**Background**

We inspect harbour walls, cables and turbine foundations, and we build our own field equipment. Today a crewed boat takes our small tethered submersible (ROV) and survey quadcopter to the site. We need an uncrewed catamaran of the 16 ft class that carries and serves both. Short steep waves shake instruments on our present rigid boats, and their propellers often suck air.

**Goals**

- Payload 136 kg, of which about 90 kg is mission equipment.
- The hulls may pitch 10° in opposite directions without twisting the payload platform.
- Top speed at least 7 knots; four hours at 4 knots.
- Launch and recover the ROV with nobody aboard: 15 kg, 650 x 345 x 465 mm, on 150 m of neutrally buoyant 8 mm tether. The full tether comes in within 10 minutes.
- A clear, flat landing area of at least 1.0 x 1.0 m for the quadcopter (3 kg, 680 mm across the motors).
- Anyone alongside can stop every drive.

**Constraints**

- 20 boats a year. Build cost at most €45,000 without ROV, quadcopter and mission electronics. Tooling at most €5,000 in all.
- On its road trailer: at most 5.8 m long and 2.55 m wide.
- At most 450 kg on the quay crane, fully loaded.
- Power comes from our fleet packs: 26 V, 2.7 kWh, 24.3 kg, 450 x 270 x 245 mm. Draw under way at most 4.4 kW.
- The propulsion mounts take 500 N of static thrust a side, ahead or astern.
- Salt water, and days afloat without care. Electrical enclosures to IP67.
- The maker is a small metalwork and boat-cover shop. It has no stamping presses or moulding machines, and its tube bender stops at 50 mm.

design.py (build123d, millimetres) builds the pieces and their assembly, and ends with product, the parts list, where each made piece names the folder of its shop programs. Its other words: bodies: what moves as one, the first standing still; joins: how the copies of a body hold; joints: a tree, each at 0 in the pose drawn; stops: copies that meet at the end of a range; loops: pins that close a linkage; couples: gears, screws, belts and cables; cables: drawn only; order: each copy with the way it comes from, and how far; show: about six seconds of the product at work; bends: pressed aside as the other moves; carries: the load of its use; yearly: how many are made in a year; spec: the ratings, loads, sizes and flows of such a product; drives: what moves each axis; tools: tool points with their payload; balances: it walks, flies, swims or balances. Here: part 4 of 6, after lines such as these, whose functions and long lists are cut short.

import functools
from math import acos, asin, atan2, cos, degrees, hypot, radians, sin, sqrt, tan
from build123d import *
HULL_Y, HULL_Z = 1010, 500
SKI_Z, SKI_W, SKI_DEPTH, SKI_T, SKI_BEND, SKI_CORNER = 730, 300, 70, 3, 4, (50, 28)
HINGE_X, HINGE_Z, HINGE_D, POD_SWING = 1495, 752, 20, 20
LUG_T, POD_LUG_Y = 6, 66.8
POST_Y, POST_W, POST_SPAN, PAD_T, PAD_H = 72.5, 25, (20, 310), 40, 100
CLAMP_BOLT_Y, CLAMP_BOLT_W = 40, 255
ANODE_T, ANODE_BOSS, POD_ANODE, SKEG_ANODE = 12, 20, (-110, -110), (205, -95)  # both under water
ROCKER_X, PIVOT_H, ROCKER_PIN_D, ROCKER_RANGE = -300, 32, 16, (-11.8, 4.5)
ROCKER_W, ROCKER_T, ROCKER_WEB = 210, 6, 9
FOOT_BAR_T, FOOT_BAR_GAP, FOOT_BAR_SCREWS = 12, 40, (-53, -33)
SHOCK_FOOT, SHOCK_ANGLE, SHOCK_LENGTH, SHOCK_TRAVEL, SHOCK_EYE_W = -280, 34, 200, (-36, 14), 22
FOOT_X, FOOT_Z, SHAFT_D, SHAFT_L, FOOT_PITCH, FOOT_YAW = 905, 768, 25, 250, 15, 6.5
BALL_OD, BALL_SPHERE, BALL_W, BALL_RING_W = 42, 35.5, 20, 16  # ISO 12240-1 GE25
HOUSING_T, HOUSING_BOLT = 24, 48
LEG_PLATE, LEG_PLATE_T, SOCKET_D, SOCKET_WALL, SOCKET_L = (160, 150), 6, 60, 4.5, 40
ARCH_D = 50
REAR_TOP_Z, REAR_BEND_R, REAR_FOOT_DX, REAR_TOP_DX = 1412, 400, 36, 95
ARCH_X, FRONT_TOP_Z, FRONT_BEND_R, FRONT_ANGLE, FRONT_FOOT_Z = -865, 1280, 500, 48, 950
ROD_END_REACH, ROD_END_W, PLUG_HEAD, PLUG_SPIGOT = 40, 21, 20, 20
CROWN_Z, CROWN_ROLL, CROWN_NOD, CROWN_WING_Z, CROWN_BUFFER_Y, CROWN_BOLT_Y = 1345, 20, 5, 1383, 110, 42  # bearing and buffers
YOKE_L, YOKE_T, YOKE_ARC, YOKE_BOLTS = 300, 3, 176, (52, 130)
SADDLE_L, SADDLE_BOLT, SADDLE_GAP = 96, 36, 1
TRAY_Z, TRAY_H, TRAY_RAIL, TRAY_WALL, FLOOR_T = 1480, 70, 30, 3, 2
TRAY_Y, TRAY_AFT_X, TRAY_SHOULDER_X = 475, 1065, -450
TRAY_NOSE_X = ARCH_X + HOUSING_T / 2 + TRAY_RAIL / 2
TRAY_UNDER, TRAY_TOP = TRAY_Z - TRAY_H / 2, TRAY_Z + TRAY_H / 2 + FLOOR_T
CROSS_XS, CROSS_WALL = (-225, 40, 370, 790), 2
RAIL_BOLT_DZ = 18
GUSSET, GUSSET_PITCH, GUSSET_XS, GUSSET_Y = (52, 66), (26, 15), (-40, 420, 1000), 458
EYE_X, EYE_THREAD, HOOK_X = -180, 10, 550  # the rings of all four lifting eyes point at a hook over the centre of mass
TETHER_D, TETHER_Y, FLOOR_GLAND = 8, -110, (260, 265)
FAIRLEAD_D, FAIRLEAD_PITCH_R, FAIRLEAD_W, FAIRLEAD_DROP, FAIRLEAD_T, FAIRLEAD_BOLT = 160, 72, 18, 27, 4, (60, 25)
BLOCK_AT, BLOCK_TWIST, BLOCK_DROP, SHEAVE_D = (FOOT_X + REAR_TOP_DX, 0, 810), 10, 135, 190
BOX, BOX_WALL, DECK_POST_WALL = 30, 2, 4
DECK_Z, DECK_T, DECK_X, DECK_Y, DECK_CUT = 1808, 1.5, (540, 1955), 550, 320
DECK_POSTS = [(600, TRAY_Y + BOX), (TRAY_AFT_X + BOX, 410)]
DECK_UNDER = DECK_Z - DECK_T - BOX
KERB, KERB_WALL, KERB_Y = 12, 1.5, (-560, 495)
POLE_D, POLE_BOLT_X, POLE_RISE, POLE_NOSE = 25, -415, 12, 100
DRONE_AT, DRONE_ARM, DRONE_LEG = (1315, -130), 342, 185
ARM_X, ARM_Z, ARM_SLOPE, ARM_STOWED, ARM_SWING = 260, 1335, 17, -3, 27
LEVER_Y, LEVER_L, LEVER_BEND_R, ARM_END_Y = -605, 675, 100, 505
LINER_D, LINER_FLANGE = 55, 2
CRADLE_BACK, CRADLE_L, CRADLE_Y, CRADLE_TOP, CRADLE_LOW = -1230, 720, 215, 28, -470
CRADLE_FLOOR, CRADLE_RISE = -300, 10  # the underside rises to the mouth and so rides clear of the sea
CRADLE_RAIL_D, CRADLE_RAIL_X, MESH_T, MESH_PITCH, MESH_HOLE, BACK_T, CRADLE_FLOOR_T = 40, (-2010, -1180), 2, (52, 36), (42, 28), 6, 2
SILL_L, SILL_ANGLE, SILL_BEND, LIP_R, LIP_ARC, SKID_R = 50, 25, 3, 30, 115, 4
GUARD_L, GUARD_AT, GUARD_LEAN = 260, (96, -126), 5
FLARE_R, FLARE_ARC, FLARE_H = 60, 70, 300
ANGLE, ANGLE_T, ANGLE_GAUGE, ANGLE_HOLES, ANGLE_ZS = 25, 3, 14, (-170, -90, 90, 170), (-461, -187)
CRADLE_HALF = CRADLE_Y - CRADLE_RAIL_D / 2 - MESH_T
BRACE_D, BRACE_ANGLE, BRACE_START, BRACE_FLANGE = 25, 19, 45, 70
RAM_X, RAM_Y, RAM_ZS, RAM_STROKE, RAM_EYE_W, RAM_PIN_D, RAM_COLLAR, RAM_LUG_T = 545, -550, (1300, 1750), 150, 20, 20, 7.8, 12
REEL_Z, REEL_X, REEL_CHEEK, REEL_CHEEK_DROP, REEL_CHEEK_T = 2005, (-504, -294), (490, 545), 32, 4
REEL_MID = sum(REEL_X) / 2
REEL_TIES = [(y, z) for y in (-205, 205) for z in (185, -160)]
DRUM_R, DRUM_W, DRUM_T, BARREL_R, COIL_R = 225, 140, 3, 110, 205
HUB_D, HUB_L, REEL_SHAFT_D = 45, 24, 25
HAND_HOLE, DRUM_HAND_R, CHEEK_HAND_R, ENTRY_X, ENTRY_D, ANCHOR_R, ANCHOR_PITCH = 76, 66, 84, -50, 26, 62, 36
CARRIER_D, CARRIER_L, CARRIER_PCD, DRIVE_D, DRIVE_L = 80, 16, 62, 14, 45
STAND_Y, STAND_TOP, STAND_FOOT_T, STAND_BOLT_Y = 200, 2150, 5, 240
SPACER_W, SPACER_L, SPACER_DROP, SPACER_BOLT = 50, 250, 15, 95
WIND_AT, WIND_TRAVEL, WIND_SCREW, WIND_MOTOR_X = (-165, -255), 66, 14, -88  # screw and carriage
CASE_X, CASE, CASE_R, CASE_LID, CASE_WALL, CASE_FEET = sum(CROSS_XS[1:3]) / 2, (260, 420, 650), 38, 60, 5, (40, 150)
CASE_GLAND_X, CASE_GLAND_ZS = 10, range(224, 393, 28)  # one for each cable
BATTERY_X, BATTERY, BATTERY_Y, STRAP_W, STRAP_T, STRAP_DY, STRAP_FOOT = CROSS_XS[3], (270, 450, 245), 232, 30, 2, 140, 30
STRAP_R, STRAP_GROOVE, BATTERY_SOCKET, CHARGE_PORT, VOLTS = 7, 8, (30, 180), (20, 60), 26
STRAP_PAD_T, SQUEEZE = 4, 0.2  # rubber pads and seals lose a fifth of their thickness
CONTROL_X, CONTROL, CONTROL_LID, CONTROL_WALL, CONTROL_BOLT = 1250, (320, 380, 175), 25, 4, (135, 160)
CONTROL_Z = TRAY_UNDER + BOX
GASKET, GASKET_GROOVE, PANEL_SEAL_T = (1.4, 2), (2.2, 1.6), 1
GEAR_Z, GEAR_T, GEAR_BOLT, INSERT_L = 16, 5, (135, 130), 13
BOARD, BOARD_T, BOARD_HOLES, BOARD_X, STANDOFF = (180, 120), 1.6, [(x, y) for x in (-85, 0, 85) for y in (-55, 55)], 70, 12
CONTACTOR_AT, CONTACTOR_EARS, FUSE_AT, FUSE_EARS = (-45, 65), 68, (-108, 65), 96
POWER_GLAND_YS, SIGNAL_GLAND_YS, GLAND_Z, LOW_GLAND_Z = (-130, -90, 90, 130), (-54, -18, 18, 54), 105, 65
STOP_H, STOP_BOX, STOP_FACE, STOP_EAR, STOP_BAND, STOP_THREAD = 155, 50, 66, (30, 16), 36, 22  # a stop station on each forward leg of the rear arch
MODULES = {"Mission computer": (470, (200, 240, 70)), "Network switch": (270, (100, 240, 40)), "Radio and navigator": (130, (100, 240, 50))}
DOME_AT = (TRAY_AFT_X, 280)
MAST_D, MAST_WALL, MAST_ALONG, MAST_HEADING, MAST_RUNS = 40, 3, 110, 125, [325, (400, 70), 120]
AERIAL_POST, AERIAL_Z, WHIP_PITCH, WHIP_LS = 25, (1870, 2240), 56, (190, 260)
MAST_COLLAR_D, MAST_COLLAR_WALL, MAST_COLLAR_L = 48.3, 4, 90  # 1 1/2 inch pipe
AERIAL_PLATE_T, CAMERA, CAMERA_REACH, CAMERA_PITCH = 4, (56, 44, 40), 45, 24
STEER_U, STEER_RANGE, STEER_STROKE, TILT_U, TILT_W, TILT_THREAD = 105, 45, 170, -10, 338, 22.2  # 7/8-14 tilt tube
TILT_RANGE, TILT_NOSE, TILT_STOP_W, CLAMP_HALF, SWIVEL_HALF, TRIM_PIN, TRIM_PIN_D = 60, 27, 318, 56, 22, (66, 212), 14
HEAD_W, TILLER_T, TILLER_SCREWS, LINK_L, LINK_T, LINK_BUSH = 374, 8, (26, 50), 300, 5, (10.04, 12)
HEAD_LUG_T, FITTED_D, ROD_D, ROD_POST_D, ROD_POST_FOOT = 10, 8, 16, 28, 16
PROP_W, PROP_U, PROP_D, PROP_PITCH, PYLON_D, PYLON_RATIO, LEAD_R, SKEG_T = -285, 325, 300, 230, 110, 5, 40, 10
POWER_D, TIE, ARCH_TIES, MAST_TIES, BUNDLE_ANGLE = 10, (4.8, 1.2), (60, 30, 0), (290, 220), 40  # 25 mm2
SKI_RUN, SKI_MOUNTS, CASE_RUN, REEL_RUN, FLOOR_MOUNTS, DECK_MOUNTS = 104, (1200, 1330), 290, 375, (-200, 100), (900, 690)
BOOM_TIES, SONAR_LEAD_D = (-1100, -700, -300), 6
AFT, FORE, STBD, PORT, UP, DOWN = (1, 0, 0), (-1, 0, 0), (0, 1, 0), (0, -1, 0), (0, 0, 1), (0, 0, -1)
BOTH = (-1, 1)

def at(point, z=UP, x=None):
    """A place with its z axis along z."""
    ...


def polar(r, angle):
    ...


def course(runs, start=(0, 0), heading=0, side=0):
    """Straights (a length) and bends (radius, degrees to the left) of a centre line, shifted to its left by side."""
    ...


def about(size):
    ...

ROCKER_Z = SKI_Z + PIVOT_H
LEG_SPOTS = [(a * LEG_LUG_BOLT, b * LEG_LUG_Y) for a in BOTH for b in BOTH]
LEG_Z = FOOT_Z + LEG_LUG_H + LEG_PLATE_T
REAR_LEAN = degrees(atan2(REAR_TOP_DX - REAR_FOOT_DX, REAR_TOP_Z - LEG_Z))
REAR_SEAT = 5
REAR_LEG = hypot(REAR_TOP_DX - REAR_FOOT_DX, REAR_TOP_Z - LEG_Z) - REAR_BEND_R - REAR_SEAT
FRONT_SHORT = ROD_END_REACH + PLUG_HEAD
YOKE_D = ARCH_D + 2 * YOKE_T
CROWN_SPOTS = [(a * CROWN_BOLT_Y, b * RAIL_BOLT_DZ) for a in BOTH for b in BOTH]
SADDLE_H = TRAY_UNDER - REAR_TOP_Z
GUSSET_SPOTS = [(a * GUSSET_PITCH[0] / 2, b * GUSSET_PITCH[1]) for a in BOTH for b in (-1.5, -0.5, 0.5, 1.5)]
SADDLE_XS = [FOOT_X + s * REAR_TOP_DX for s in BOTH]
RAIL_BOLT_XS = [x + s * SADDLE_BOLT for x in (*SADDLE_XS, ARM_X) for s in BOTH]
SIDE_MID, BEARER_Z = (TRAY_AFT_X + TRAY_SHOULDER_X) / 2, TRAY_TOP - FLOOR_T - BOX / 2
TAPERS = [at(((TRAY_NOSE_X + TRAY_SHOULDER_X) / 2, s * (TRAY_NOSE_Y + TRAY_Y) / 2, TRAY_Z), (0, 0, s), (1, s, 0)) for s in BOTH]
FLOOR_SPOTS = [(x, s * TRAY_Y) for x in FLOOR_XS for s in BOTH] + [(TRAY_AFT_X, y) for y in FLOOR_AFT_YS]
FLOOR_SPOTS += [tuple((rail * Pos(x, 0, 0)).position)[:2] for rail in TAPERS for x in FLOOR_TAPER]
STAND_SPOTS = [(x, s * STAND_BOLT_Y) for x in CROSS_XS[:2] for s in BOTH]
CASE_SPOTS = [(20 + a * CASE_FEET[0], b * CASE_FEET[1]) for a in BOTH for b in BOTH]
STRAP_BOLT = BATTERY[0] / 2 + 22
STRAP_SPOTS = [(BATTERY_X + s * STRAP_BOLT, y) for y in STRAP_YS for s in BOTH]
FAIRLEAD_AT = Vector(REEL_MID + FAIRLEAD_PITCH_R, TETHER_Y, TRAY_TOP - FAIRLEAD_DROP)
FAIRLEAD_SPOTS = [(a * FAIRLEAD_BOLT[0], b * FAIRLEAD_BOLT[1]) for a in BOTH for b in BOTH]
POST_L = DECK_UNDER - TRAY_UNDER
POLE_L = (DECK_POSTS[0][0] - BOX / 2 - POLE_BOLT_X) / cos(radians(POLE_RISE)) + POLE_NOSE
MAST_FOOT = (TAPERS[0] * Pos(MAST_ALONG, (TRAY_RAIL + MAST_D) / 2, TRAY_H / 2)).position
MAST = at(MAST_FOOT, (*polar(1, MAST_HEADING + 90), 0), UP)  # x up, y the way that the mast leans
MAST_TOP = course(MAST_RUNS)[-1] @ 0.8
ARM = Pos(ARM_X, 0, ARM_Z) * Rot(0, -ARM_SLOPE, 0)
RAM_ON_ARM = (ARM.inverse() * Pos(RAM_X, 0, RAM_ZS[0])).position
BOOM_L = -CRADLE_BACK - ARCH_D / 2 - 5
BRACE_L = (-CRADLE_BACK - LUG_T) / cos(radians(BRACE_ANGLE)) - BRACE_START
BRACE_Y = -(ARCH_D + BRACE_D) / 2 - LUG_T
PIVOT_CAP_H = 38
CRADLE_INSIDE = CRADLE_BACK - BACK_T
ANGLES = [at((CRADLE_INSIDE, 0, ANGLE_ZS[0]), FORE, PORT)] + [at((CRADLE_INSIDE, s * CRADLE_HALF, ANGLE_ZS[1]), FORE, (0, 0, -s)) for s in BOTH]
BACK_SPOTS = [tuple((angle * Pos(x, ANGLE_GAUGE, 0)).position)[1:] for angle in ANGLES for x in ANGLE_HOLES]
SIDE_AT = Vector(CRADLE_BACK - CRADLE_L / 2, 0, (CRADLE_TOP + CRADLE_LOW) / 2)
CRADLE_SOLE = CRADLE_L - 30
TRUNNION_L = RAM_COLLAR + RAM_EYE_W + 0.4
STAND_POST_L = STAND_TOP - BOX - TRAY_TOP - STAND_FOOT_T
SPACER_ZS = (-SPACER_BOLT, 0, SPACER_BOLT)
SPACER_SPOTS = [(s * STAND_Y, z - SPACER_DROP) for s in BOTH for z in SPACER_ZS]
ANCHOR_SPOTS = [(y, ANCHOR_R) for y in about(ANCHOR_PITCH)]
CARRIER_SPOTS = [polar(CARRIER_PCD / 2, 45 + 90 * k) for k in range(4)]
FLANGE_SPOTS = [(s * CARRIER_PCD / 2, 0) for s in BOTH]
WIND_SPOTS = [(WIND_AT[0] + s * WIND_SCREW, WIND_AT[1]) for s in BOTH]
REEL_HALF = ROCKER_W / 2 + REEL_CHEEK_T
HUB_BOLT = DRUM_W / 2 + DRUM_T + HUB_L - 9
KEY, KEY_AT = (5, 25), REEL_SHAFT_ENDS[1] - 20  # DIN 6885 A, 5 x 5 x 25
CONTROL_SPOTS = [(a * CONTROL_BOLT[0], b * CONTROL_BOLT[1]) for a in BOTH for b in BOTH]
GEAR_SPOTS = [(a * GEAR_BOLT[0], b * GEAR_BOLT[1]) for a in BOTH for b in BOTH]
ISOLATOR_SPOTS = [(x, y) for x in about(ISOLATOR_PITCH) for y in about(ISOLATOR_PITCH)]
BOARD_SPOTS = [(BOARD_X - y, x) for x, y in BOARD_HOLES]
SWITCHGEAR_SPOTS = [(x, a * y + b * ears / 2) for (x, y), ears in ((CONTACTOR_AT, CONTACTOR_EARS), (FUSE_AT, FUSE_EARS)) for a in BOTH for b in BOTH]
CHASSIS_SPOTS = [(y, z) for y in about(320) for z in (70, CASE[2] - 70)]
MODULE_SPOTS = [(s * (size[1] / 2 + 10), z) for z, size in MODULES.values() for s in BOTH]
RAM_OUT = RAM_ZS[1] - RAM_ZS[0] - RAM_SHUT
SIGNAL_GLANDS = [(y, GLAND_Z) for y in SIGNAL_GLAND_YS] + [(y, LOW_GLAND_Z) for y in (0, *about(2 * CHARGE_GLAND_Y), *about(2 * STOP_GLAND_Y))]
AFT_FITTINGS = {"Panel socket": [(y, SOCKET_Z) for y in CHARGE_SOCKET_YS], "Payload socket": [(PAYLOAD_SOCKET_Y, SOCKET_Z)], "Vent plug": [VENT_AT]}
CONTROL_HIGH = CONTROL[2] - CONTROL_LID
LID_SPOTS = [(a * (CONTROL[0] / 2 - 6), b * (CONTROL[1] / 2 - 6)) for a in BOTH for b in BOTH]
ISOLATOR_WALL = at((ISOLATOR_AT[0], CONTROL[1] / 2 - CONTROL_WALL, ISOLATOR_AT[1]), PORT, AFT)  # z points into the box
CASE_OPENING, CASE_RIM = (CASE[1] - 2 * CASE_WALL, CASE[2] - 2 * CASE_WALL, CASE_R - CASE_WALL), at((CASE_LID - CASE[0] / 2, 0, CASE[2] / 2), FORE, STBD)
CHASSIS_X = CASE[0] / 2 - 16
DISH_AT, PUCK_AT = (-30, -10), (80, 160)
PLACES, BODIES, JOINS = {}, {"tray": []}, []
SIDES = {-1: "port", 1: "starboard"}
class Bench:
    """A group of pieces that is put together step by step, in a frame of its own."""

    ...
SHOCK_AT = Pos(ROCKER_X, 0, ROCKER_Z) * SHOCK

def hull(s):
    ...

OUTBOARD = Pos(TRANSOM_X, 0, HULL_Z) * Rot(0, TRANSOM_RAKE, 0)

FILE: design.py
def fit_outboard(b, s):
    side = SIDES[s]
    b.frame, b.body = Pos(0, s * HULL_Y, 0) * OUTBOARD, f"{side} pod"
    leg, shaft, axis = f"{side} leg", f"{side} propeller", Pos(0, 0, PROP_W)
    parts = [b.copy("Outboard bracket", Location()), b.copy("Swivel bracket", Location(), f"{side} swivel")]
    parts += [b.copy(f"Outboard {name}", Location(), leg) for name in ("leg", "band", "fin", "head", "frame")]
    parts += [b.copy(name, axis, leg) for name in ("Pylon", "Pylon nose", "Pylon seal", "Motor controller", "Motor stator", "Ring gear")]
    for name, us in (("Rotor bearing", (48, 150)), ("Shaft bearing", (208, 252)), ("Lip seal", (268, 277))):
        parts += [b.copy(name, at((u, 0, PROP_W), AFT), leg) for u in us]
    parts += [b.copy("Motor rotor", axis, f"{side} rotor"), b.copy("Propeller shaft", axis, shaft)]
    b.step(parts, path=[(0, 0, 22), (500, 0, 0)])
    b.put("Propeller", Pos(PROP_U, 0, PROP_W), way=AFT, body=shaft)
    b.put("Washer M10", at((PROP_U + 30, 0, PROP_W), AFT), body=shaft)
    b.put("Lock nut M10", at((PROP_U + 32, 0, PROP_W), AFT), body=shaft)
    b.screw("Cap", 8, 65, [(PAD_T + 14, y, CLAMP_BOLT_W) for y in about(2 * CLAMP_BOLT_Y)], AFT, PAD_T + 14)
    zinc = Vector(SKEG_ANODE[0], -SKEG_T / 2, PROP_W + SKEG_ANODE[1])
    b.put("Anode", at(zinc, PORT), body=leg)
    b.screw("Cap", 6, 30, [zinc + (0, -ANODE_T, 0)], PORT, ANODE_T + SKEG_T, body=leg)

    rod, tip = f"{side} steering rod", -s * LINK_L  # the actuator lies outboard, the link inboard
    b.body = f"{side} swivel"
    b.put("Tilt tube nut", at((TILT_U, -CLAMP_HALF * s, TILT_W), (0, -s, 0), AFT), travel=30)
    actuator = b.unit(at((TILT_U, 0, TILT_W), UP, (-s, 0, 0)), {"Steering actuator": None, "Steering rod": rod}, way=(0, s, 0), travel=450)
    post = b.put("Rod post", Pos(TILT_U, tip, TILT_W), way=(0, -s, 0), travel=40, body=rod)
    b.put("Rod pin", at((TILT_U - ROD_POST_D / 2, tip, TILT_W), AFT), travel=40, body=rod, press=post + actuator[1:])
    b.put("Tiller", Pos(0, 0, HEAD_W), way=FORE, body=leg)
    for piece, drop in (("Washer M6", 0), ("Lock nut M6", 1.6)):
        b.put(piece, *[at((u, 0, HEAD_W - TILLER_T - drop), DOWN) for u in TILLER_SCREWS], way=(0, s, 0), body=leg)
    b.put("Fitted bolt", *[Pos(u, 0, HEAD_W + HEAD_LUG_T) for u in TILLER_SCREWS], travel=30, body=leg)
    link = b.put("Drag link", Pos(TILT_U, tip / 2, HEAD_W + 0.2), body=f"{side} drag link")
    b.put("Link bush", *[Pos(TILT_U, y, HEAD_W + 0.2) for y in (0, tip)], travel=20, body=f"{side} drag link", press=link)
    for y, body in ((0, leg), (tip, rod)):
        b.put("Shoulder screw", Pos(TILT_U, y, HEAD_W), travel=30, body=body)
    b.frame, b.body = Location(), "tray"


def tray():
    b = Bench("tray", "tray")
    aft = b.put("Aft rail", at((TRAY_AFT_X, 0, TRAY_Z), UP, PORT))
    sides = b.put("Side rail", *[at((SIDE_MID, s * TRAY_Y, TRAY_Z), (0, 0, s), AFT) for s in BOTH], way=UP, weld=aft)
    tapers = [b.put("Taper rail", place, way=UP, weld=[side])[0] for place, side in zip(TAPERS, sides)]
    nose = b.put("Nose rail", at((TRAY_NOSE_X, 0, TRAY_Z), UP, STBD), weld=tapers)
    crosses = b.put("Cross rail", *[at((x, 0, TRAY_Z), UP, STBD) for x in CROSS_XS], weld=sides)
    arms = b.put("Shelf arm", *[at((CONTROL_X, y, CONTROL_Z - BOX / 2), STBD, AFT) for y in about(2 * CONTROL_BOLT[1])], way=AFT, weld=aft)
    bearers = b.put("Case bearer", *[at((CASE_X, y, BEARER_Z), STBD, AFT) for y in about(2 * CASE_FEET[1])], way=UP, weld=crosses[1:3])
    heights = [TRAY_Z + z for z in about(2 * RAIL_BOLT_DZ)]
    b.sleeves("Short sleeve", [(TRAY_NOSE_X, y, TRAY_Z + z) for y, z in CROWN_SPOTS], FORE, *nose)
    b.sleeves("Short sleeve", [(TRAY_AFT_X, y, z) for y in about(2 * DECK_POSTS[1][1]) for z in heights], AFT, *aft)
    b.sleeves("Tall sleeve", [(*DOME_AT, TRAY_Z)], UP, *aft)
    for k, s in enumerate(BOTH):
        b.sleeves("Tall sleeve", [(x, s * TRAY_Y, TRAY_Z) for x in RAIL_BOLT_XS], UP, sides[k])
        b.sleeves("Eye sleeve", [(EYE_X, s * TRAY_Y, TRAY_Z)], UP, sides[k])
        b.sleeves("Short sleeve", [(DECK_POSTS[0][0], s * TRAY_Y, z) for z in heights] + [(POLE_BOLT_X, s * TRAY_Y, TRAY_Z)], (0, s, 0), sides[k])
        b.sleeves("Short sleeve", [(TAPERS[k] * Pos(MAST_ALONG, 0, z - TRAY_Z)).position for z in heights], Vector(-1, s, 0).normalized(), tapers[k])
        b.sleeves("Tall sleeve", [(CROSS_XS[k], y, TRAY_Z) for y in about(2 * STAND_BOLT_Y)], UP, crosses[k])
        b.sleeves("Shelf sleeve", [(CONTROL_X + x, s * CONTROL_BOLT[1], CONTROL_Z - BOX / 2) for x in about(2 * CONTROL_BOLT[0])], UP, arms[k])
        b.sleeves("Shelf sleeve", [(CASE_X + x, y, BEARER_Z) for x, y in CASE_SPOTS[k::2]], UP, bearers[k])
    b.put("Tray floor", Pos(0, 0, TRAY_TOP))
    b.put("Tapping screw", *[Pos(x, y, TRAY_TOP) for x, y in FLOOR_SPOTS], travel=20)
    plates = [at((x, s * (TRAY_Y + TRAY_RAIL / 2), TRAY_Z), (0, s, 0), AFT) for x in GUSSET_XS for s in BOTH]
    plates += [at((TRAY_AFT_X + TRAY_RAIL / 2, y, TRAY_Z), AFT, STBD) for y in about(2 * GUSSET_Y)]
    b.put("Rail plate", *plates)
    b.put("Tapping screw", *[plate * Pos(x, y, FLOOR_T) for plate in plates for x, y in GUSSET_SPOTS], travel=20)
    b.step([b.copy("Fairlead", Pos(FAIRLEAD_AT)), b.copy("Fairlead sheave", at(FAIRLEAD_AT, UP, STBD), "fairlead sheave")], travel=150)
    b.screw("Button", 6, 16, [FAIRLEAD_AT + (x, y, FAIRLEAD_DROP + FAIRLEAD_T) for x, y in FAIRLEAD_SPOTS], UP, FAIRLEAD_T + FLOOR_T)
    b.through_wall("Signal gland", "Gland nut M16", [Pos(*FLOOR_GLAND, TRAY_TOP)], FLOOR_T)
    b.screw("Cap", EYE_THREAD, 85, [(EYE_X, s * TRAY_Y, TRAY_UNDER) for s in BOTH], DOWN)
    b.put("Lifting eye", *[at((EYE_X, s * TRAY_Y, TRAY_TOP), UP, (EYE_X - HOOK_X, s * TRAY_Y, 0)) for s in BOTH])
    crown = at((ARCH_X, 0, CROWN_Z), UP, PORT)
    hanger = b.put("Crown hanger", crown, way=FORE)
    b.screw("Cap", 8, 65, [(ARCH_X - HOUSING_T / 2, y, TRAY_Z + z) for y, z in CROWN_SPOTS], FORE, HOUSING_T + TRAY_RAIL)
    b.spherical_bearing(crown, hanger, "front arch")
    b.put("Buffer", *[at((ARCH_X, y, CROWN_WING_Z), DOWN) for y in about(2 * CROWN_BUFFER_Y)])
    return b


def rear_arch():
    """The legs slip into their sockets with play, and spring out against the outboard walls."""
    b, sockets, socket_y = Bench("rear arch", "tray"), {}, HULL_Y - (SOCKET_D - ARCH_D) / 2 + SOCKET_WALL
    legs = {k: Vector(k * sin(radians(REAR_LEAN)), 0, cos(radians(REAR_LEAN))) for k in BOTH}
    for s in BOTH:
        plate = b.put("Leg plate", Pos(FOOT_X, s * HULL_Y, LEG_Z))
        for k, leg in legs.items():
            place = at(Vector(FOOT_X + k * REAR_FOOT_DX, s * socket_y, LEG_Z) + leg * SOCKET_L / 2, (0, -k, 0), leg)
            sockets.setdefault(k, []).extend(b.put("Leg socket", place, way=UP, weld=plate))
    for k, leg in legs.items():
        b.put("Rear arch", at((FOOT_X + k * REAR_FOOT_DX, 0, LEG_Z), (leg.Z, 0, -leg.X), STBD), way=tuple(leg), weld=sockets[k])
    return b


def front_arch():
    b = Bench("front arch", "front arch")
    arch = b.put("Front arch", at((ARCH_X, 0, FRONT_FOOT_Z), AFT, STBD))
    across, down = polar(1, FRONT_ANGLE)
    feet = {s: at((ARCH_X, s * HULL_Y, FRONT_FOOT_Z), (0, s * across, -down), (0, s * down, across)) for s in BOTH}
    b.put("Arch plug", *[foot * Pos(0, 0, -FRONT_SHORT) for foot in feet.values()], weld=arch)
    for k, end in zip(BOTH, ("front", "aft")):
        yoke = Bench(f"{end} crown yoke", "front arch")
        half = yoke.put("Crown sleeve", at((ARCH_X, 0, FRONT_TOP_Z), UP, (0, -k, 0)))
        yoke.put("Crown lug", Pos(ARCH_X + k * (YOKE_D + LUG_T) / 2, 0, CROWN_Z), way=(k, 0, 0), weld=half)
        b.take(yoke, (k, 0, 0), 60)
    for y, grip, length in zip(YOKE_BOLTS, (YOKE_D + 2 * LUG_T, YOKE_D), (80, 70)):
        b.screw("Cap", 8, length, [(ARCH_X - grip / 2, s * y, FRONT_TOP_Z) for s in BOTH], FORE, grip)
    for s, foot in feet.items():
        b.put("Jam nut", foot * Pos(0, 0, -ROD_END_REACH))
        b.unit(foot, {"Rod end": None, "Rod end ball": f"{SIDES[s]} rocker"}, way=(0, s * across, -down))
    return b


GUARD_X, RAIL_L = CRADLE_INSIDE - CRADLE_RAIL_D / 2, CRADLE_RAIL_X[1] - CRADLE_RAIL_X[0]
RAIL_ENDS = {(s, z): Pos(CRADLE_RAIL_X[1], s * CRADLE_Y, z) * Rot(0, rise, 0) for s in BOTH for z, rise in ((CRADLE_TOP, 0), (CRADLE_LOW, CRADLE_RISE))}
SONAR_RAIL = (1, CRADLE_LOW)


def basket():
    b, sides, rails = Bench("cradle basket", "launch arm", ARM), [], {}
    angles = b.put("Cradle angle", *ANGLES[1:])
    floor = b.put("Cradle floor", Pos(CRADLE_INSIDE, 0, CRADLE_FLOOR), way=FORE)
    b.put("Window guard", at((GUARD_X, 0, CRADLE_FLOOR + CRADLE_RAIL_D / 2), UP, STBD), weld=floor)
    for s, angle in zip(BOTH, angles):
        side = b.put("Cradle side", Pos(SIDE_AT + (0, s * (CRADLE_HALF + MESH_T / 2), 0)), way=(0, s, 0), weld=floor + [angle])
        across, ahead = polar(1, FLARE_ARC / 2)
        axis = (CRADLE_BACK - CRADLE_L, s * (CRADLE_HALF + MESH_T + FLARE_R), CRADLE_TOP - CRADLE_RAIL_D / 2 - 5 - FLARE_H / 2)
        b.put("Cradle flare", at(axis, (s * across, -ahead, 0), UP), way=(0, s, 0), weld=side)
        for z in (CRADLE_TOP, CRADLE_LOW):
            rails[s, z] = b.put("Cradle rail", RAIL_ENDS[s, z] * Pos(-RAIL_L / 2, 0, 0), way=(0, s, 0), weld=side)
        sides += side
    b.put("Cradle angle", ANGLES[0], way=AFT, weld=sides)
    b.put("Cradle cross tube", at((GUARD_X, 0, CRADLE_TOP), UP, STBD), weld=sides)
    for corner, rail in rails.items():
        mouth, heel = RAIL_ENDS[corner] * at((-RAIL_L, 0, 0), FORE), RAIL_ENDS[corner] * at((0, 0, 0), AFT)
        if corner == SONAR_RAIL:
            b.put("Hydrophone", mouth, travel=50, glue=rail)
            b.put("Grommet plug", heel, travel=20, press=rail)
        else:
            b.put("Tube plug 40", mouth, heel, travel=20, press=rail)
    return b


def launch_arm():
    b = Bench("launch arm", "launch arm", ARM)
    lever = b.put("Arm lever")
    b.put("Lever lug", Pos(RAM_ON_ARM.X, LEVER_Y + (ARCH_D + RAM_LUG_T) / 2, RAM_ON_ARM.Z), way=DOWN, weld=lever)
    collar_y = TRAY_Y - TRAY_RAIL / 2 - LINER_FLANGE - 0.6
    b.put("Arm collar", at((0, -collar_y, 0), STBD), travel=1100, weld=lever)
    gussets = [b.put("Boom gusset", Pos(0, y, 0), way=STBD, travel=600, weld=lever)[0] for y in about(ARCH_D + LUG_T)]
    b.put("Arm collar", at((0, collar_y - LUG_T, 0), STBD), weld=lever)
    boom = b.put("Boom", Pos(CRADLE_BACK + BOOM_L / 2, 0, 0), weld=gussets)
    along = Vector(cos(radians(BRACE_ANGLE)), 0, sin(radians(BRACE_ANGLE)))
    centre = Vector(0, BRACE_Y, 0) - along * (BRACE_START + BRACE_L / 2)
    brace = b.put("Boom brace", at(centre, STBD, along), way=PORT, weld=gussets[:1])
    flange = b.put("Brace flange", at(centre - along * BRACE_L / 2, FORE), weld=brace)
    back = b.put("Cradle back", Pos(CRADLE_BACK, 0, 0), way=FORE, weld=boom + flange)
    b.put("Window guard", *[at((GUARD_X, s * GUARD_AT[0], GUARD_AT[1]), FORE, (0, *polar(1, 90 + s * GUARD_LEAN))) for s in BOTH], weld=back)
    b.take(basket(), FORE, 150)
    for y, z in BACK_SPOTS:
        b.screw("Button", 6, 20, [(CRADLE_BACK, y, z)], AFT, BACK_T + ANGLE_T)
    b.put("Tube plug 50", at((0, ARM_END_Y, 0), STBD), at((LEVER_L, LEVER_Y, 0), AFT), travel=20, press=lever)
    return b


def fit_undercarriage(b):
    rails = about(2 * TRAY_Y)
    b.put("Pivot hanger", *[Pos(ARM_X, y, ARM_Z) for y in rails], way=DOWN)
    b.screw("Cap", 8, 90, [(ARM_X + x, y, TRAY_TOP) for x in about(2 * SADDLE_BOLT) for y in rails], UP)
    b.put("Pivot liner", *[at((ARM_X, y, ARM_Z), UP, STBD) for y in rails], way=DOWN)
    b.take(launch_arm(), DOWN, 400)
    b.put("Pivot liner", *[at((ARM_X, y, ARM_Z), DOWN, STBD) for y in rails], way=DOWN)
    b.put("Pivot cap", *[at((ARM_X, y, ARM_Z), DOWN, AFT) for y in rails])
    b.screw("Cap", 8, 55, [(ARM_X + x, y, ARM_Z - PIVOT_CAP_H) for x in about(2 * SADDLE_BOLT) for y in rails], DOWN)

    b.put("Arch saddle", *[Pos(x, y, REAR_TOP_Z) for x in SADDLE_XS for y in rails], way=DOWN)
    b.take(rear_arch(), DOWN, 600)
    for x in SADDLE_XS:
        b.put("Arch saddle", *[at((x, y, REAR_TOP_Z), DOWN, AFT) for y in rails])
        b.screw("Cap", 8, 150, [(x + dx, y, TRAY_TOP) for dx in about(2 * SADDLE_BOLT) for y in rails], UP, TRAY_TOP - REAR_TOP_Z + SADDLE_H)

    b.put("Crown spacer", *[at((ARCH_X + k * BALL_W / 2, 0, CROWN_Z), (k, 0, 0)) for k in BOTH], travel=30, body="front arch")
    b.take(front_arch(), path=[(0, 0, -80), (-1200, 0, 0)])
    b.pin("Crown pin", (ARCH_X, 0, CROWN_Z), FORE, YOKE_D + 2 * LUG_T, "front arch")


def fit_hull(b, s):
    y, arm = s * HULL_Y, f"{SIDES[s]} rocker"
    b.take(hull(s), DOWN, 250)
    b.screw("Button", 8, 25, [(FOOT_X + dx, y + dy, LEG_Z) for dx, dy in LEG_SPOTS], UP)
    b.put("Foot spacer", *[at((ARCH_X + k * ROD_END_W / 2, y, FRONT_FOOT_Z), (k, 0, 0)) for k in BOTH], way=UP, body=arm)
    b.screw("Cap", 16, 90, [(ARCH_X - FOOT_BAR_GAP / 2 - FOOT_BAR_T, y, FRONT_FOOT_Z)], FORE, FOOT_BAR_GAP + 2 * FOOT_BAR_T, body=arm)


def deck():
    b, z = Bench("landing deck", "tray"), DECK_UNDER + BOX / 2
    front = b.put("Deck front", at((DECK_X[0], 0, z), UP, STBD))
    sides = b.put("Deck side", *[at(((sum(DECK_X) - DECK_CUT) / 2, s * DECK_Y, z), (0, 0, s), AFT) for s in BOTH], way=UP, weld=front)
    corners = [b.put("Deck corner", at((DECK_X[1] - DECK_CUT / 2, s * (DECK_Y - DECK_CUT / 2), z), (0, 0, s), (1, -s, 0)), way=UP, weld=[side])[0] for s, side in zip(BOTH, sides)]
    back = b.put("Deck back", at((DECK_X[1], 0, z), UP, PORT), weld=corners)
    for (x, y), facing in zip(DECK_POSTS, (AFT, STBD)):
        beam = b.put("Deck beam", at((x, 0, z), UP, STBD), weld=sides)
        for s in BOTH:
            post = b.put("Deck post", at((x, s * y, DECK_UNDER - POST_L / 2), facing, UP), way=DOWN, weld=beam)
            b.sleeves("Short sleeve", [(x, s * y, TRAY_Z + dz) for dz in about(2 * RAIL_BOLT_DZ)], Vector(facing).cross(Vector(UP)), *post)
    b.put("Deck beam", at((DECK_X[1] - DECK_CUT - 2 * BOX, 0, z), UP, STBD), weld=sides)
    b.put("Ram bracket", Pos(RAM_X, -DECK_POSTS[0][1] - (BOX + RAM_LUG_T) / 2, RAM_ZS[1]), way=PORT, weld=["Deck post-1"])
    pole = b.put("Deck brace", POLE * Pos(POLE_L / 2 - POLE_NOSE, 0, 0), way=FORE, weld=["Deck post-1"])
    b.sleeves("Pole sleeve", [POLE.position], PORT, *pole)
    panel = b.put("Deck panel", Pos(DECK_X[0], 0, DECK_Z), glue=front + sides + corners + back)  # marine polyurethane
    b.put("Deck kerb", at((DECK_X[0], sum(KERB_Y) / 2, DECK_Z + KERB / 2), UP, STBD), glue=panel)
    b.put("Brace cap", POLE * at((-POLE_NOSE, 0, 0), FORE), glue=pole)
    return b


POLE = at((POLE_BOLT_X, -TRAY_Y - (TRAY_RAIL + POLE_D) / 2, TRAY_Z), PORT, (cos(radians(POLE_RISE)), 0, sin(radians(POLE_RISE))))
CONTROL_AT, CASE_AT, REEL_AT = Pos(CONTROL_X, 0, CONTROL_Z), Pos(CASE_X, 0, TRAY_TOP), Pos(REEL_MID, 0, REEL_Z)
AERIAL = MAST * at((AERIAL_Z[1] - TRAY_UNDER, MAST_TOP.Y, (MAST_D + AERIAL_POST) / 2), AFT, STBD)
POST_FOOT, CAMERA_AT = Pos(AERIAL.position.X, AERIAL.position.Y, AERIAL_Z[0]), at((CAMERA[2] / 2 - CAMERA_REACH, 0, CAMERA[0] / 2), FORE, UP)
MAST_COLLAR_TOP = TRAY_H + FLOOR_T + 1 + MAST_COLLAR_L


def fit_control_box(b):
    b.frame, (length, width, _) = CONTROL_AT, CONTROL
    top = GEAR_Z + GEAR_T
    b.put("Control box")
    b.screw("Button", 6, 40, [(x, y, -BOX) for x, y in CONTROL_SPOTS], DOWN)
    b.put("Gear plate", Pos(0, 0, GEAR_Z), travel=200)
    b.screw("Button", 6, 16, [(x, y, top) for x, y in GEAR_SPOTS], UP)
    for piece, (x, y) in (("Contactor", CONTACTOR_AT), ("Fuse holder", FUSE_AT)):
        b.put(piece, *[Pos(x, s * y, top) for s in BOTH], travel=200)
    b.screw("Button", 4, 10, [(x, y, top + 5) for x, y in SWITCHGEAR_SPOTS], UP)
    b.put("Standoff", *[Pos(x, y, top) for x, y in BOARD_SPOTS], travel=200)
    b.put("Drive board", at((BOARD_X, 0, top + STANDOFF), UP, STBD), travel=200)
    b.screw("Button", 3, 6, [(x, y, top + STANDOFF + BOARD_T) for x, y in BOARD_SPOTS], UP)
    fittings = [("Power gland", "Gland nut M20", [at((-length / 2, y, GLAND_Z), FORE) for y in POWER_GLAND_YS]),
                ("Signal gland", "Gland nut M16", [at((-length / 2, y, z), FORE) for y, z in SIGNAL_GLANDS] + [at((0, s * width / 2, GLAND_Z), (0, s, 0)) for s in BOTH]),
                *[(piece, "Gland nut M16", [at((length / 2, y, z), AFT, STBD) for y, z in spots]) for piece, spots in AFT_FITTINGS.items()]]
    for piece, nut, places in fittings:
        b.through_wall(piece, nut, places, CONTROL_WALL)
    b.put("Control gasket", Pos(0, 0, CONTROL_HIGH + GASKET_GROOVE[1] - GASKET[1]))
    b.frame *= ISOLATOR_WALL
    b.put("Isolator gasket", travel=40)
    b.put("Isolator", Pos(0, 0, (1 - SQUEEZE) * GASKET[1]), travel=40)
    b.screw("Button", 5, 16, [(x, y, -CONTROL_WALL) for x, y in ISOLATOR_SPOTS], DOWN)
    b.frame = CONTROL_AT
    b.put("Control lid", Pos(0, 0, CONTROL_HIGH))
    b.screw("Cap", 4, 35, [(x, y, CONTROL[2]) for x, y in LID_SPOTS], UP)
    b.frame = Location()


def battery(s):
    b = Bench(f"{SIDES[s]} battery", "tray", Pos(BATTERY_X, s * BATTERY_Y, TRAY_TOP))
    b.put("Battery")
    for y in about(2 * STRAP_DY):
        pad = b.put("Strap pad", Pos(0, y, BATTERY[2] - STRAP_GROOVE))
        strap = b.put("Battery strap", at((0, y, 0), PORT, AFT), way=UP, travel=300, glue=pad)
        b.put("Clinch nut", *[Pos(x, y, STRAP_T) for x in about(2 * STRAP_BOLT)], travel=20, press=strap)
    return b


def fit_under_deck(b):
    """Both batteries slide in from starboard and are screwed down from below. They are charged in place."""
    for s in BOTH:
        b.take(battery(s), path=[(0, 0, 11), (0, 1200, 0)])
    b.screw("Button", 6, 12, [(x, y, TRAY_TOP - FLOOR_T) for x, y in STRAP_SPOTS], DOWN)


FORE_TUBE, AFTER_TUBE = (at((FOOT_X + k * REAR_FOOT_DX, 0, LEG_Z), (cos(radians(REAR_LEAN)), 0, -k * sin(radians(REAR_LEAN))), STBD) for k in BOTH)
STOP_STATIONS = {s: FORE_TUBE * at((s * HULL_Y, STOP_H, 0), (0, -s, 0), (s, 0, 0)) for s in BOTH}


def fit_cable_ties(b):
    def tie(piece, place, *bound, body=None):
        band = b.step([b.copy(piece, place, body)], in_place="tied")
        JOINS.extend([*band, other, "tie"] for other in bound)

    for x in BOOM_TIES:
        tie("Boom tie", ARM * at((x, 0, 0), AFT, STBD), "Boom-1", body="launch arm")
    for s in BOTH:
        box, _ = b.unit(STOP_STATIONS[s], {"Stop box": None, "Stop button": None}, way=(0, s, 0))
        for z in about(2 * STOP_BAND):
            tie("Stop band", STOP_STATIONS[s] * Pos(0, 0, z), "Rear arch-1", box)
        for angle in ARCH_TIES:
            y, z = polar(1, angle)
            centre = (s * (HULL_Y - REAR_BEND_R * (1 - y)), REAR_SEAT + REAR_LEG + REAR_BEND_R * z, 0)
            tie("Arch tie", AFTER_TUBE * at(centre, (-s * z, y, 0), (s * y, z, tan(radians(BUNDLE_ANGLE)))), "Rear arch-2")
        b.put("Ski cable mount", *[Pos(x, s * (HULL_Y - SKI_RUN), SKI_Z) for x in SKI_MOUNTS], body=f"{SIDES[s]} hull", glue=[f"Ski-{1 + (s > 0)}"])
    for along in MAST_TIES:
        tie("Mast tie", MAST * at((along, 0, 0), AFT, STBD), "Mast-1")
    for piece, y in (("Wide cable mount", CASE_RUN + 18), ("Single cable mount", REEL_RUN), ("Single cable mount", -CASE_RUN)):
        b.put(piece, *[Pos(x, y, TRAY_TOP) for x in FLOOR_MOUNTS], glue=["Tray floor-1"])
    b.put("Wide cable mount", *[at((x, 0, DECK_Z - DECK_T), DOWN, AFT) for x in DECK_MOUNTS], path=[(0, 0, -120), (0, 700, 0)], glue=["Deck panel-1"])


def case():
    b = Bench("computer case", "tray", CASE_AT)
    b.put("Case shell")
    b.through_wall("Signal gland", "Gland nut M16", [at((CASE_GLAND_X, CASE[1] / 2, z), STBD) for z in CASE_GLAND_ZS], CASE_WALL)
    b.put("Chassis plate", Pos(CHASSIS_X, 0, 0), way=FORE, travel=300)
    b.screw("Button", 6, 12, [(CHASSIS_X - GEAR_T, y, z) for y, z in CHASSIS_SPOTS], FORE)
    b.put("Case gasket", CASE_RIM * Pos(0, 0, GASKET_GROOVE[1] - GASKET[1]))
    for piece, spot in (("Dish", DISH_AT), ("GNSS puck", PUCK_AT)):
        b.put("Panel seal M16", Pos(*spot, CASE[2]), travel=20)
        b.put(piece, Pos(*spot, CASE[2] + (1 - SQUEEZE) * PANEL_SEAL_T))
    return b


def fit_case(b):
    """Modules and lid go in from starboard, between case and reel stand, as they do in service."""
    b.take(case(), UP, 800)
    b.screw("Cap", 6, 45, [(CASE_X + x, y, BEARER_Z - BOX / 2) for x, y in CASE_SPOTS], DOWN, path=[(0, 0, -50), (-80, 0, 0), (0, 0, -400)])
    b.frame, face, aside = CASE_AT, CHASSIS_X - GEAR_T, (0, 700, 0)
    way_in = [(CASE_RIM.position.X - 5 - face, 0, 0), aside]
    for piece, (z, _) in MODULES.items():
        b.put(piece, Pos(face, 0, z), path=way_in)
    b.screw("Button", 4, 10, [(face - 5, y, z) for y, z in MODULE_SPOTS], FORE, path=[(-20, 0, 0), *way_in])
    b.put("Case lid", path=[(-10, 0, 0), (0, 0, 20), aside])
    b.frame = Location()


def reel_stand():
    b = Bench("reel stand", "tray")
    mid, z = sum(CROSS_XS[:2]) / 2, STAND_TOP - BOX / 2
    rails = b.put("Stand rail", *[Pos(mid, y, z) for y in about(2 * STAND_Y)])
    b.put("Stand beam", *[at((x, 0, z), UP, STBD) for x in CROSS_XS[:2]], weld=rails)
    for s, rail in zip(BOTH, rails):
        posts = b.put("Stand post", *[at((x, s * STAND_Y, STAND_TOP - BOX - STAND_POST_L / 2), STBD, UP) for x in CROSS_XS[:2]], way=DOWN, weld=[rail])
        b.put("Stand foot", at((mid, s * STAND_Y, TRAY_TOP), UP, (s, 0, 0)), way=DOWN, weld=posts)
        for x, post in zip(CROSS_XS, posts):
            b.sleeves("Short sleeve", [(x, s * STAND_Y, REEL_Z - SPACER_DROP + dz) for dz in SPACER_ZS], AFT, post)
    return b


def reel_cheek(k):
    b, out = Bench(f"{'aft' if k > 0 else 'front'} reel cheek", "tray", REEL_AT), (k, 0, 0)
    b.put("Reel cheek", Pos(k * (REEL_HALF - REEL_CHEEK_T / 2), 0, 0))
    seat = at((k * REEL_HALF, 0, 0), out, STBD)
    _, inner = b.unit(seat, {"Reel bearing outer": None, "Reel bearing inner": "reel"}, way=out)
    b.put("Bearing carrier", seat)
    JOINS.append([inner, "Reel shaft-1", "press"])
    b.screw("Button", 6, 16, [(k * ROCKER_W / 2, y, z) for y, z in CARRIER_SPOTS], (-k, 0, 0))
    return b


ANCHOR_AT = at((-DRUM_W / 2, 0, ANCHOR_R), AFT, STBD)

def reel():
    b = Bench("reel", "reel", REEL_AT)
    barrel = b.put("Drum barrel")
    for k in BOTH:
        flange = b.put("Drum flange", at((k * DRUM_W / 2, 0, 0), (k, 0, 0), (0, k, 0)), weld=barrel)
        b.put("Drum hub", at((k * (DRUM_W / 2 + DRUM_T), 0, 0), (k, 0, 0), STBD), weld=flange)
    b.put("Reel shaft", at((0, 0, 0), AFT, STBD), travel=300)
    b.screw("Cap", 6, 55, [(HUB_BOLT, HUB_D / 2, 0)], STBD, HUB_D)
    b.put("Key", at((KEY_AT, DRIVE_D / 2 - 3.01, 0), STBD, AFT))
    b.put("Tether anchor", ANCHOR_AT, path=[(10, 0, 0), (0, 44, -24), (0, DRUM_HAND_R - 44, 24 - ANCHOR_R), (-80, 0, 0)])
    b.screw("Button", 6, 12, [(-DRUM_W / 2 - DRUM_T, y, z) for y, z in ANCHOR_SPOTS], FORE)
    b.step([b.copy("Tether line", at((-DRUM_W / 2, 0, 0), AFT))], in_place="wound")
    b.body = "tray"
    for k in BOTH:
        b.take(reel_cheek(k), (k, 0, 0), 120)
        if k < 0:
            b.put("Stay", *[at((0, y, z), AFT) for y, z in REEL_TIES], travel=250)
            b.step([b.copy("Level wind", Pos(0, *WIND_AT)), b.copy("Wind carriage", Pos(0, *WIND_AT), "wind carriage")], DOWN)
        for d, length, spots in ((8, 20, REEL_TIES), (6, 16, WIND_SPOTS)):
            b.screw("Button", d, length, [(k * REEL_HALF, y, z) for y, z in spots], (k, 0, 0))
    for k, bodies in zip(BOTH, ({"Slip ring": None, "Slip ring rotor": "reel"}, {"Reel gearmotor": None, "Reel worm wheel": "reel"})):
        b.unit(at((k * (REEL_HALF + CARRIER_L), 0, 0), (k, 0, 0), STBD), bodies, way=(k, 0, 0))
        b.screw("Button", 6, 16, [(k * (REEL_HALF + CARRIER_L + 6), y, z) for y, z in FLANGE_SPOTS], (k, 0, 0), reach=80)
    return b


def mast():
    b = Bench("mast", "tray")
    tube, tip = b.put("Mast", MAST), course(MAST_RUNS)[-1]
    b.put("Mast collar", MAST * Pos(MAST_COLLAR_TOP - MAST_COLLAR_L / 2, 0, 0), way=DOWN, travel=200, weld=tube)
    b.sleeves("Middle sleeve", [MAST_FOOT + (0, 0, TRAY_H / 2 + z) for z in about(2 * RAIL_BOLT_DZ)], Vector(-1, -1, 0).normalized(), *tube)
    b.frame, length = AERIAL, AERIAL_Z[1] - AERIAL_Z[0]
    post = b.put("Aerial post", at((0, 0, -length / 2), STBD, UP), weld=tube)
    b.put("Aerial plate", weld=post)
    b.frame = POST_FOOT
    b.put("Camera plate", way=DOWN, weld=post)
    b.put("Bow camera", CAMERA_AT, way=UP)
    b.screw("Button", 6, 12, [(-CAMERA_REACH, y, -AERIAL_PLATE_T) for y in about(CAMERA_PITCH)], DOWN)
    b.frame = AERIAL
    for piece, x in zip(("Short whip", "Long whip"), about(WHIP_PITCH)):
        b.put(piece, Pos(x, 0, AERIAL_PLATE_T))
        b.put("Gland nut M16", at((x, 0, 0), DOWN), travel=15)
    b.frame = MAST
    b.put("Mast plug", at((0, 0, 0), FORE), at(tip @ 1, tip % 1), travel=20, press=tube)
    return b


def fit_payload(b):
    b.put("Dome camera", Pos(*DOME_AT, TRAY_UNDER), way=DOWN)
    b.screw("Cap", 8, 80, [(*DOME_AT, TRAY_TOP)], UP)
    fit_control_box(b)

    b.take(reel_stand())
    b.screw("Cap", 8, 90, [(x, y, TRAY_TOP + STAND_FOOT_T) for x, y in STAND_SPOTS], UP, TRAY_TOP + STAND_FOOT_T - TRAY_UNDER)
    for y in about(2 * STAND_Y):
        centre = Vector(CROSS_XS[0] - (BOX + SPACER_W) / 2, y, REEL_Z - SPACER_DROP)
        spacer = b.put("Reel spacer", at(centre, STBD, UP), way=FORE)
        b.sleeves("Spacer sleeve", [centre + (0, 0, z) for z in SPACER_ZS], FORE, *spacer)
    b.take(reel(), FORE)
    for y, z in SPACER_SPOTS:
        b.screw("Cap", 8, 100, [(CROSS_XS[0] + BOX / 2, y, REEL_Z + z)], AFT, path=[(105, 0, 0), (0, y, 0)])
        b.put("Lock nut M8", at((REEL_X[1], y, REEL_Z + z), FORE), path=[(-18, 0, 0), (0, y / 2, 0)])
    fit_case(b)
    out = Vector(-1, -1, 0).normalized()
    b.take(mast(), out)
    b.screw("Cap", 8, 80, [MAST_FOOT + out * MAST_D / 2 + (0, 0, TRAY_H / 2 + z) for z in about(2 * RAIL_BOLT_DZ)], out, MAST_D + TRAY_RAIL)

    b.take(deck(), UP, 1100)
    (front_x, _), (aft_x, aft_y) = DECK_POSTS
    heights = [TRAY_Z + z for z in about(2 * RAIL_BOLT_DZ)]
    for s in BOTH:
        b.screw("Cap", 8, 70, [(front_x, s * (TRAY_Y - TRAY_RAIL / 2), z) for z in heights], (0, -s, 0), BOX + TRAY_RAIL)
        b.screw("Cap", 8, 70, [(aft_x + BOX / 2, s * aft_y, z) for z in heights], AFT, BOX + TRAY_RAIL)
    b.screw("Cap", 8, 65, [(POLE * Pos(0, 0, POLE_D / 2)).position], PORT, POLE_D + TRAY_RAIL)

    ram = Bench("launch ram", "tray")
    ram.step([ram.copy("Launch ram", Pos(RAM_X, RAM_Y, RAM_ZS[1]), "launch ram"), ram.copy("Launch rod", Pos(RAM_X, RAM_Y, RAM_ZS[0]), "launch rod")])
    ends = list(zip(RAM_ZS, (1, -1), ("launch arm", "tray")))
    for z, k, body in ends:
        ram.put("Ram trunnion", at((RAM_X, RAM_Y - k * (RAM_COLLAR + RAM_EYE_W / 2 + 0.2), z), (0, k, 0)), way=(0, -k, 0), body=body)
    b.take(ram, path=[(-120, 0, 0), (0, 0, 500)])
    for z, k, body in ends:
        y = RAM_Y + k * (RAM_EYE_W / 2 + 0.2)
        b.put("Wide washer M10", at((RAM_X, y, z), (0, k, 0)), travel=20, body=body)
        b.screw("Cap", 10, 55, [(RAM_X, y + 2.5 * k, z)], (0, k, 0), 2.5 + TRUNNION_L + RAM_LUG_T, body=body)

    fit_cable_ties(b)
    fit_under_deck(b)
    b.unit(Pos(BLOCK_AT) * Rot(0, 0, BLOCK_TWIST), {"Block cheeks": "snatch block", "Sheave": "sheave"}, way=AFT, travel=400)
    b.put("Drone", Pos(*DRONE_AT, DECK_Z), rests=["Deck panel-1"])
    b.frame, b.body = ARM, "launch arm"
    b.unit(ROV_AT, {"ROV": None, "ROV float": None}, path=[(0, 0, 32), (-800, 0, 0)])
    JOINS.append(["ROV-1", "Cradle floor-1", "rests"])


ROV_AT = Pos(CRADLE_INSIDE - CRADLE_SOLE - SKID_R + (SKID_R - SILL_BEND) * tan(radians(SILL_ANGLE / 2)), 0, CRADLE_FLOOR)
BOAT = Bench("boat", "tray")
BOAT.take(tray())
fit_undercarriage(BOAT)
for hand in BOTH:
    fit_hull(BOAT, hand)
    fit_outboard(BOAT, hand)
fit_payload(BOAT)


# ---------------------------------------------------------------- axes

def point(place, x=0, y=0, z=0):
    return [round(v, 3) for v in (place * Pos(x, y, z)).position]


def heading(place, way):
    return [round(v, 6) for v in (place * Pos(way)).position - place.position]


def joint(name, kind, on, moves, place, axis, span=None, **more):
    return {"name": name, "type": kind, "on": on, "moves": moves, "at": point(place), "axis": heading(place, axis), **({"range": span} if span else {}), **more}


AFLOAT = {"holds_by": "load"}  # the water bears hulls and pods, and the waves move them
LOCKS = {"brake": True}
JOINTS = [
    joint("crown", "ball", "tray", "front arch", Pos(ARCH_X, 0, CROWN_Z), AFT,
          {"turn": about(2 * CROWN_ROLL), "tilt": about(2 * CROWN_NOD), "lean": about(2 * CROWN_NOD)}, **AFLOAT),
    joint("launch", "hinge", "tray", "launch arm", ARM, PORT, [ARM_STOWED, ARM_SWING]),
    joint("launch ram swing", "hinge", "tray", "launch ram", Pos(RAM_X, RAM_Y, RAM_ZS[1]), STBD),
    joint("launch ram stroke", "slide", "launch ram", "launch rod", Pos(RAM_X, RAM_Y, RAM_ZS[0]), UP, [RAM_OUT - RAM_STROKE, RAM_OUT]),
    joint("reel", "hinge", "tray", "reel", REEL_AT, AFT),
    joint("level wind", "slide", "tray", "wind carriage", REEL_AT * Pos(0, *WIND_AT), AFT, about(2 * WIND_TRAVEL)),
    joint("fairlead", "hinge", "tray", "fairlead sheave", Pos(FAIRLEAD_AT), PORT),
    joint("block swing", "ball", "tray", "snatch block", Pos(BLOCK_AT) * Pos(0, 0, BLOCK_DROP), UP, slack=True),  # it hangs on a rope
    joint("sheave", "hinge", "snatch block", "sheave", Pos(BLOCK_AT) * Rot(0, 0, BLOCK_TWIST), AFT),
]
LOOPS = [{"between": ["launch rod", "launch arm"], "at": [RAM_X, RAM_Y, RAM_ZS[0]], "axis": STBD}]
DRIVES = [
    {"joint": "launch", "by": ["Launch ram-1", "Launch rod-1"], "rated": 1060, "peak": 1140, "speed": 1, **LOCKS},  # 4000 N at 0.265 m or more
    {"joint": "reel", "by": ["Reel gearmotor-1", "Reel worm wheel-1"], "rated": 20, "peak": 25, "speed": 120, **LOCKS},
    {"joint": "level wind", "by": ["Level wind-1", "Wind carriage-1"], "rated": 200, "peak": 300, "speed": 10, **LOCKS},
]
STOPS = [{"joint": "crown.turn", "at": end, "between": ["Crown sleeve-1", f"Buffer-{k}"]} for k, end in enumerate(about(2 * CROWN_ROLL), 1)]
COUPLES = []
for n, (hand, side) in enumerate(SIDES.items(), 1):
    across = Pos(0, hand * HULL_Y, 0)
    foot, stern = across * Pos(FOOT_X, 0, FOOT_Z), across * OUTBOARD
    JOINTS += [
        joint(f"{side} pitch", "hinge", "tray", f"{side} cross shaft", foot, STBD, about(2 * FOOT_PITCH), **AFLOAT),
        joint(f"{side} yaw", "hinge", f"{side} cross shaft", f"{side} hull", foot, UP, about(2 * FOOT_YAW), **AFLOAT),
        joint(f"{side} rocker", "hinge", f"{side} hull", f"{side} rocker", across * Pos(ROCKER_X, 0, ROCKER_Z), STBD, ROCKER_RANGE,
              holds_by=[f"Shock can-{n}", f"Shock damper-{n}"]),  # the air spring bears the rocker but does not lock it
        joint(f"{side} shock swing", "hinge", f"{side} hull", f"{side} shock damper", across * SHOCK_AT, STBD),
        joint(f"{side} shock", "slide", f"{side} shock damper", f"{side} shock can", across * SHOCK_AT, UP, SHOCK_TRAVEL),
        joint(f"{side} pod", "hinge", f"{side} hull", f"{side} pod", across * Pos(HINGE_X, 0, HINGE_Z), PORT, about(2 * POD_SWING), **AFLOAT),
        joint(f"{side} tilt", "hinge", f"{side} pod", f"{side} swivel", stern * Pos(TILT_U, 0, TILT_W), PORT, [0, TILT_RANGE],
              holds_by=[f"Swivel bracket-{n}", f"Outboard bracket-{n}"]),  # its own lock holds it up, or down against thrust astern, and yields to a strike
        joint(f"{side} steering", "hinge", f"{side} swivel", f"{side} leg", stern * Pos(STEER_U, 0, 270), UP, about(2 * STEER_RANGE)),
        joint(f"{side} steering rod", "slide", f"{side} swivel", f"{side} steering rod", stern * Pos(TILT_U, 0, TILT_W), STBD, about(STEER_STROKE)),
        joint(f"{side} drag link", "hinge", f"{side} leg", f"{side} drag link", stern * Pos(TILT_U, 0, HEAD_W), UP),
        joint(f"{side} propeller", "hinge", f"{side} leg", f"{side} propeller", stern * Pos(240, 0, PROP_W), AFT),
        joint(f"{side} rotor", "hinge", f"{side} leg", f"{side} rotor", stern * Pos(100, 0, PROP_W), AFT),
    ]
    LOOPS += [
        {"between": [f"{side} rocker", "front arch"], "type": "ball", "at": point(across, ARCH_X, 0, FRONT_FOOT_Z), "axis": AFT},
        {"between": [f"{side} shock can", f"{side} rocker"], "at": point(across * SHOCK_AT, z=SHOCK_LENGTH), "axis": STBD},
        {"between": [f"{side} drag link", f"{side} steering rod"], "at": point(stern, TILT_U, -hand * LINK_L, HEAD_W), "axis": heading(stern, UP)},
    ]
    STOPS += [{"joint": f"{side} rocker", "at": end, "between": [f"Stop bar-{k}", f"Buffer-{k + 2}"]} for end, k in zip(ROCKER_RANGE, (2 * n - 1, 2 * n))]
    STOPS += [{"joint": f"{side} pod", "at": end, "between": [f"Stop sleeve-{n}", f"Knuckle-{2 * n}"]} for end in about(2 * POD_SWING)]
    STOPS += [{"joint": f"{side} tilt", "at": end, "between": [f"Swivel bracket-{n}", f"Outboard bracket-{n}"]} for end in (0, TILT_RANGE)]
    COUPLES += [{"follows": f"{side} rotor", "drive": f"{side} propeller", "ratio": PYLON_RATIO, "between": [f"Motor rotor-{n}", f"Propeller shaft-{n}"], "unit": True}]
    DRIVES += [
        {"joint": f"{side} steering", "by": [f"Steering actuator-{n}", f"Steering rod-{n}"], "rated": 50, "peak": 54, "speed": 15, **LOCKS},  # 750 N at 0.072 m or more
        {"joint": f"{side} propeller", "by": [f"Motor stator-{n}", f"Motor rotor-{n}"], "rated": 13, "peak": 16, "speed": 7800},
    ]


# ---------------------------------------------------------------- cables

RED_LEAD, BLACK_LEAD, YELLOW_LEAD, GREEN_LINE = "#a3232b rubber", "black rubber", "#d9c535 rubber", "#58c84a plastic"
FLOOR_RUN = TRAY_TOP + 5


def on(body, frame, *corners):
    return [(body, (frame * Pos(corner)).position) for corner in corners]


def fixed(*corners):
    return on("tray", Location(), *corners)


def boxed(*corners):
    return on("tray", CONTROL_AT, *corners)


def cased(*corners):
    return on("tray", CASE_AT, *corners)


def lead(d, finish, *stretches):
    """A cable by its corners, each rounded as widely as its neighbours allow."""
    bodies, corners = zip(*sum(stretches, []))
    legs = [b - a for a, b in zip(corners, corners[1:])]
    sharp = [0, *(tan(radians(a.get_angle(b) / 2)) + 1e-6 for a, b in zip(legs, legs[1:])), 0]
    stations = [(bodies[0], corners[0], legs[0])]
    for k in range(1, len(legs)):
        reach = sharp[k] * min(legs[j].length / (sharp[j] + sharp[j + 1]) for j in (k - 1, k))
        for leg, run in ((legs[k - 1], -reach), (legs[k], reach)):
            spot = corners[k] + leg.normalized() * run
            if min((spot - stations[-1][1]).length, (spot - corners[-1]).length) > 2:
                stations.append((bodies[k], spot, leg))
    stations.append((bodies[-1], corners[-1], legs[-1]))
    return {"d": d, "finish": finish, "through": [[body, point(Pos(spot)), heading(Location(), leg.normalized())] for body, spot, leg in stations]}
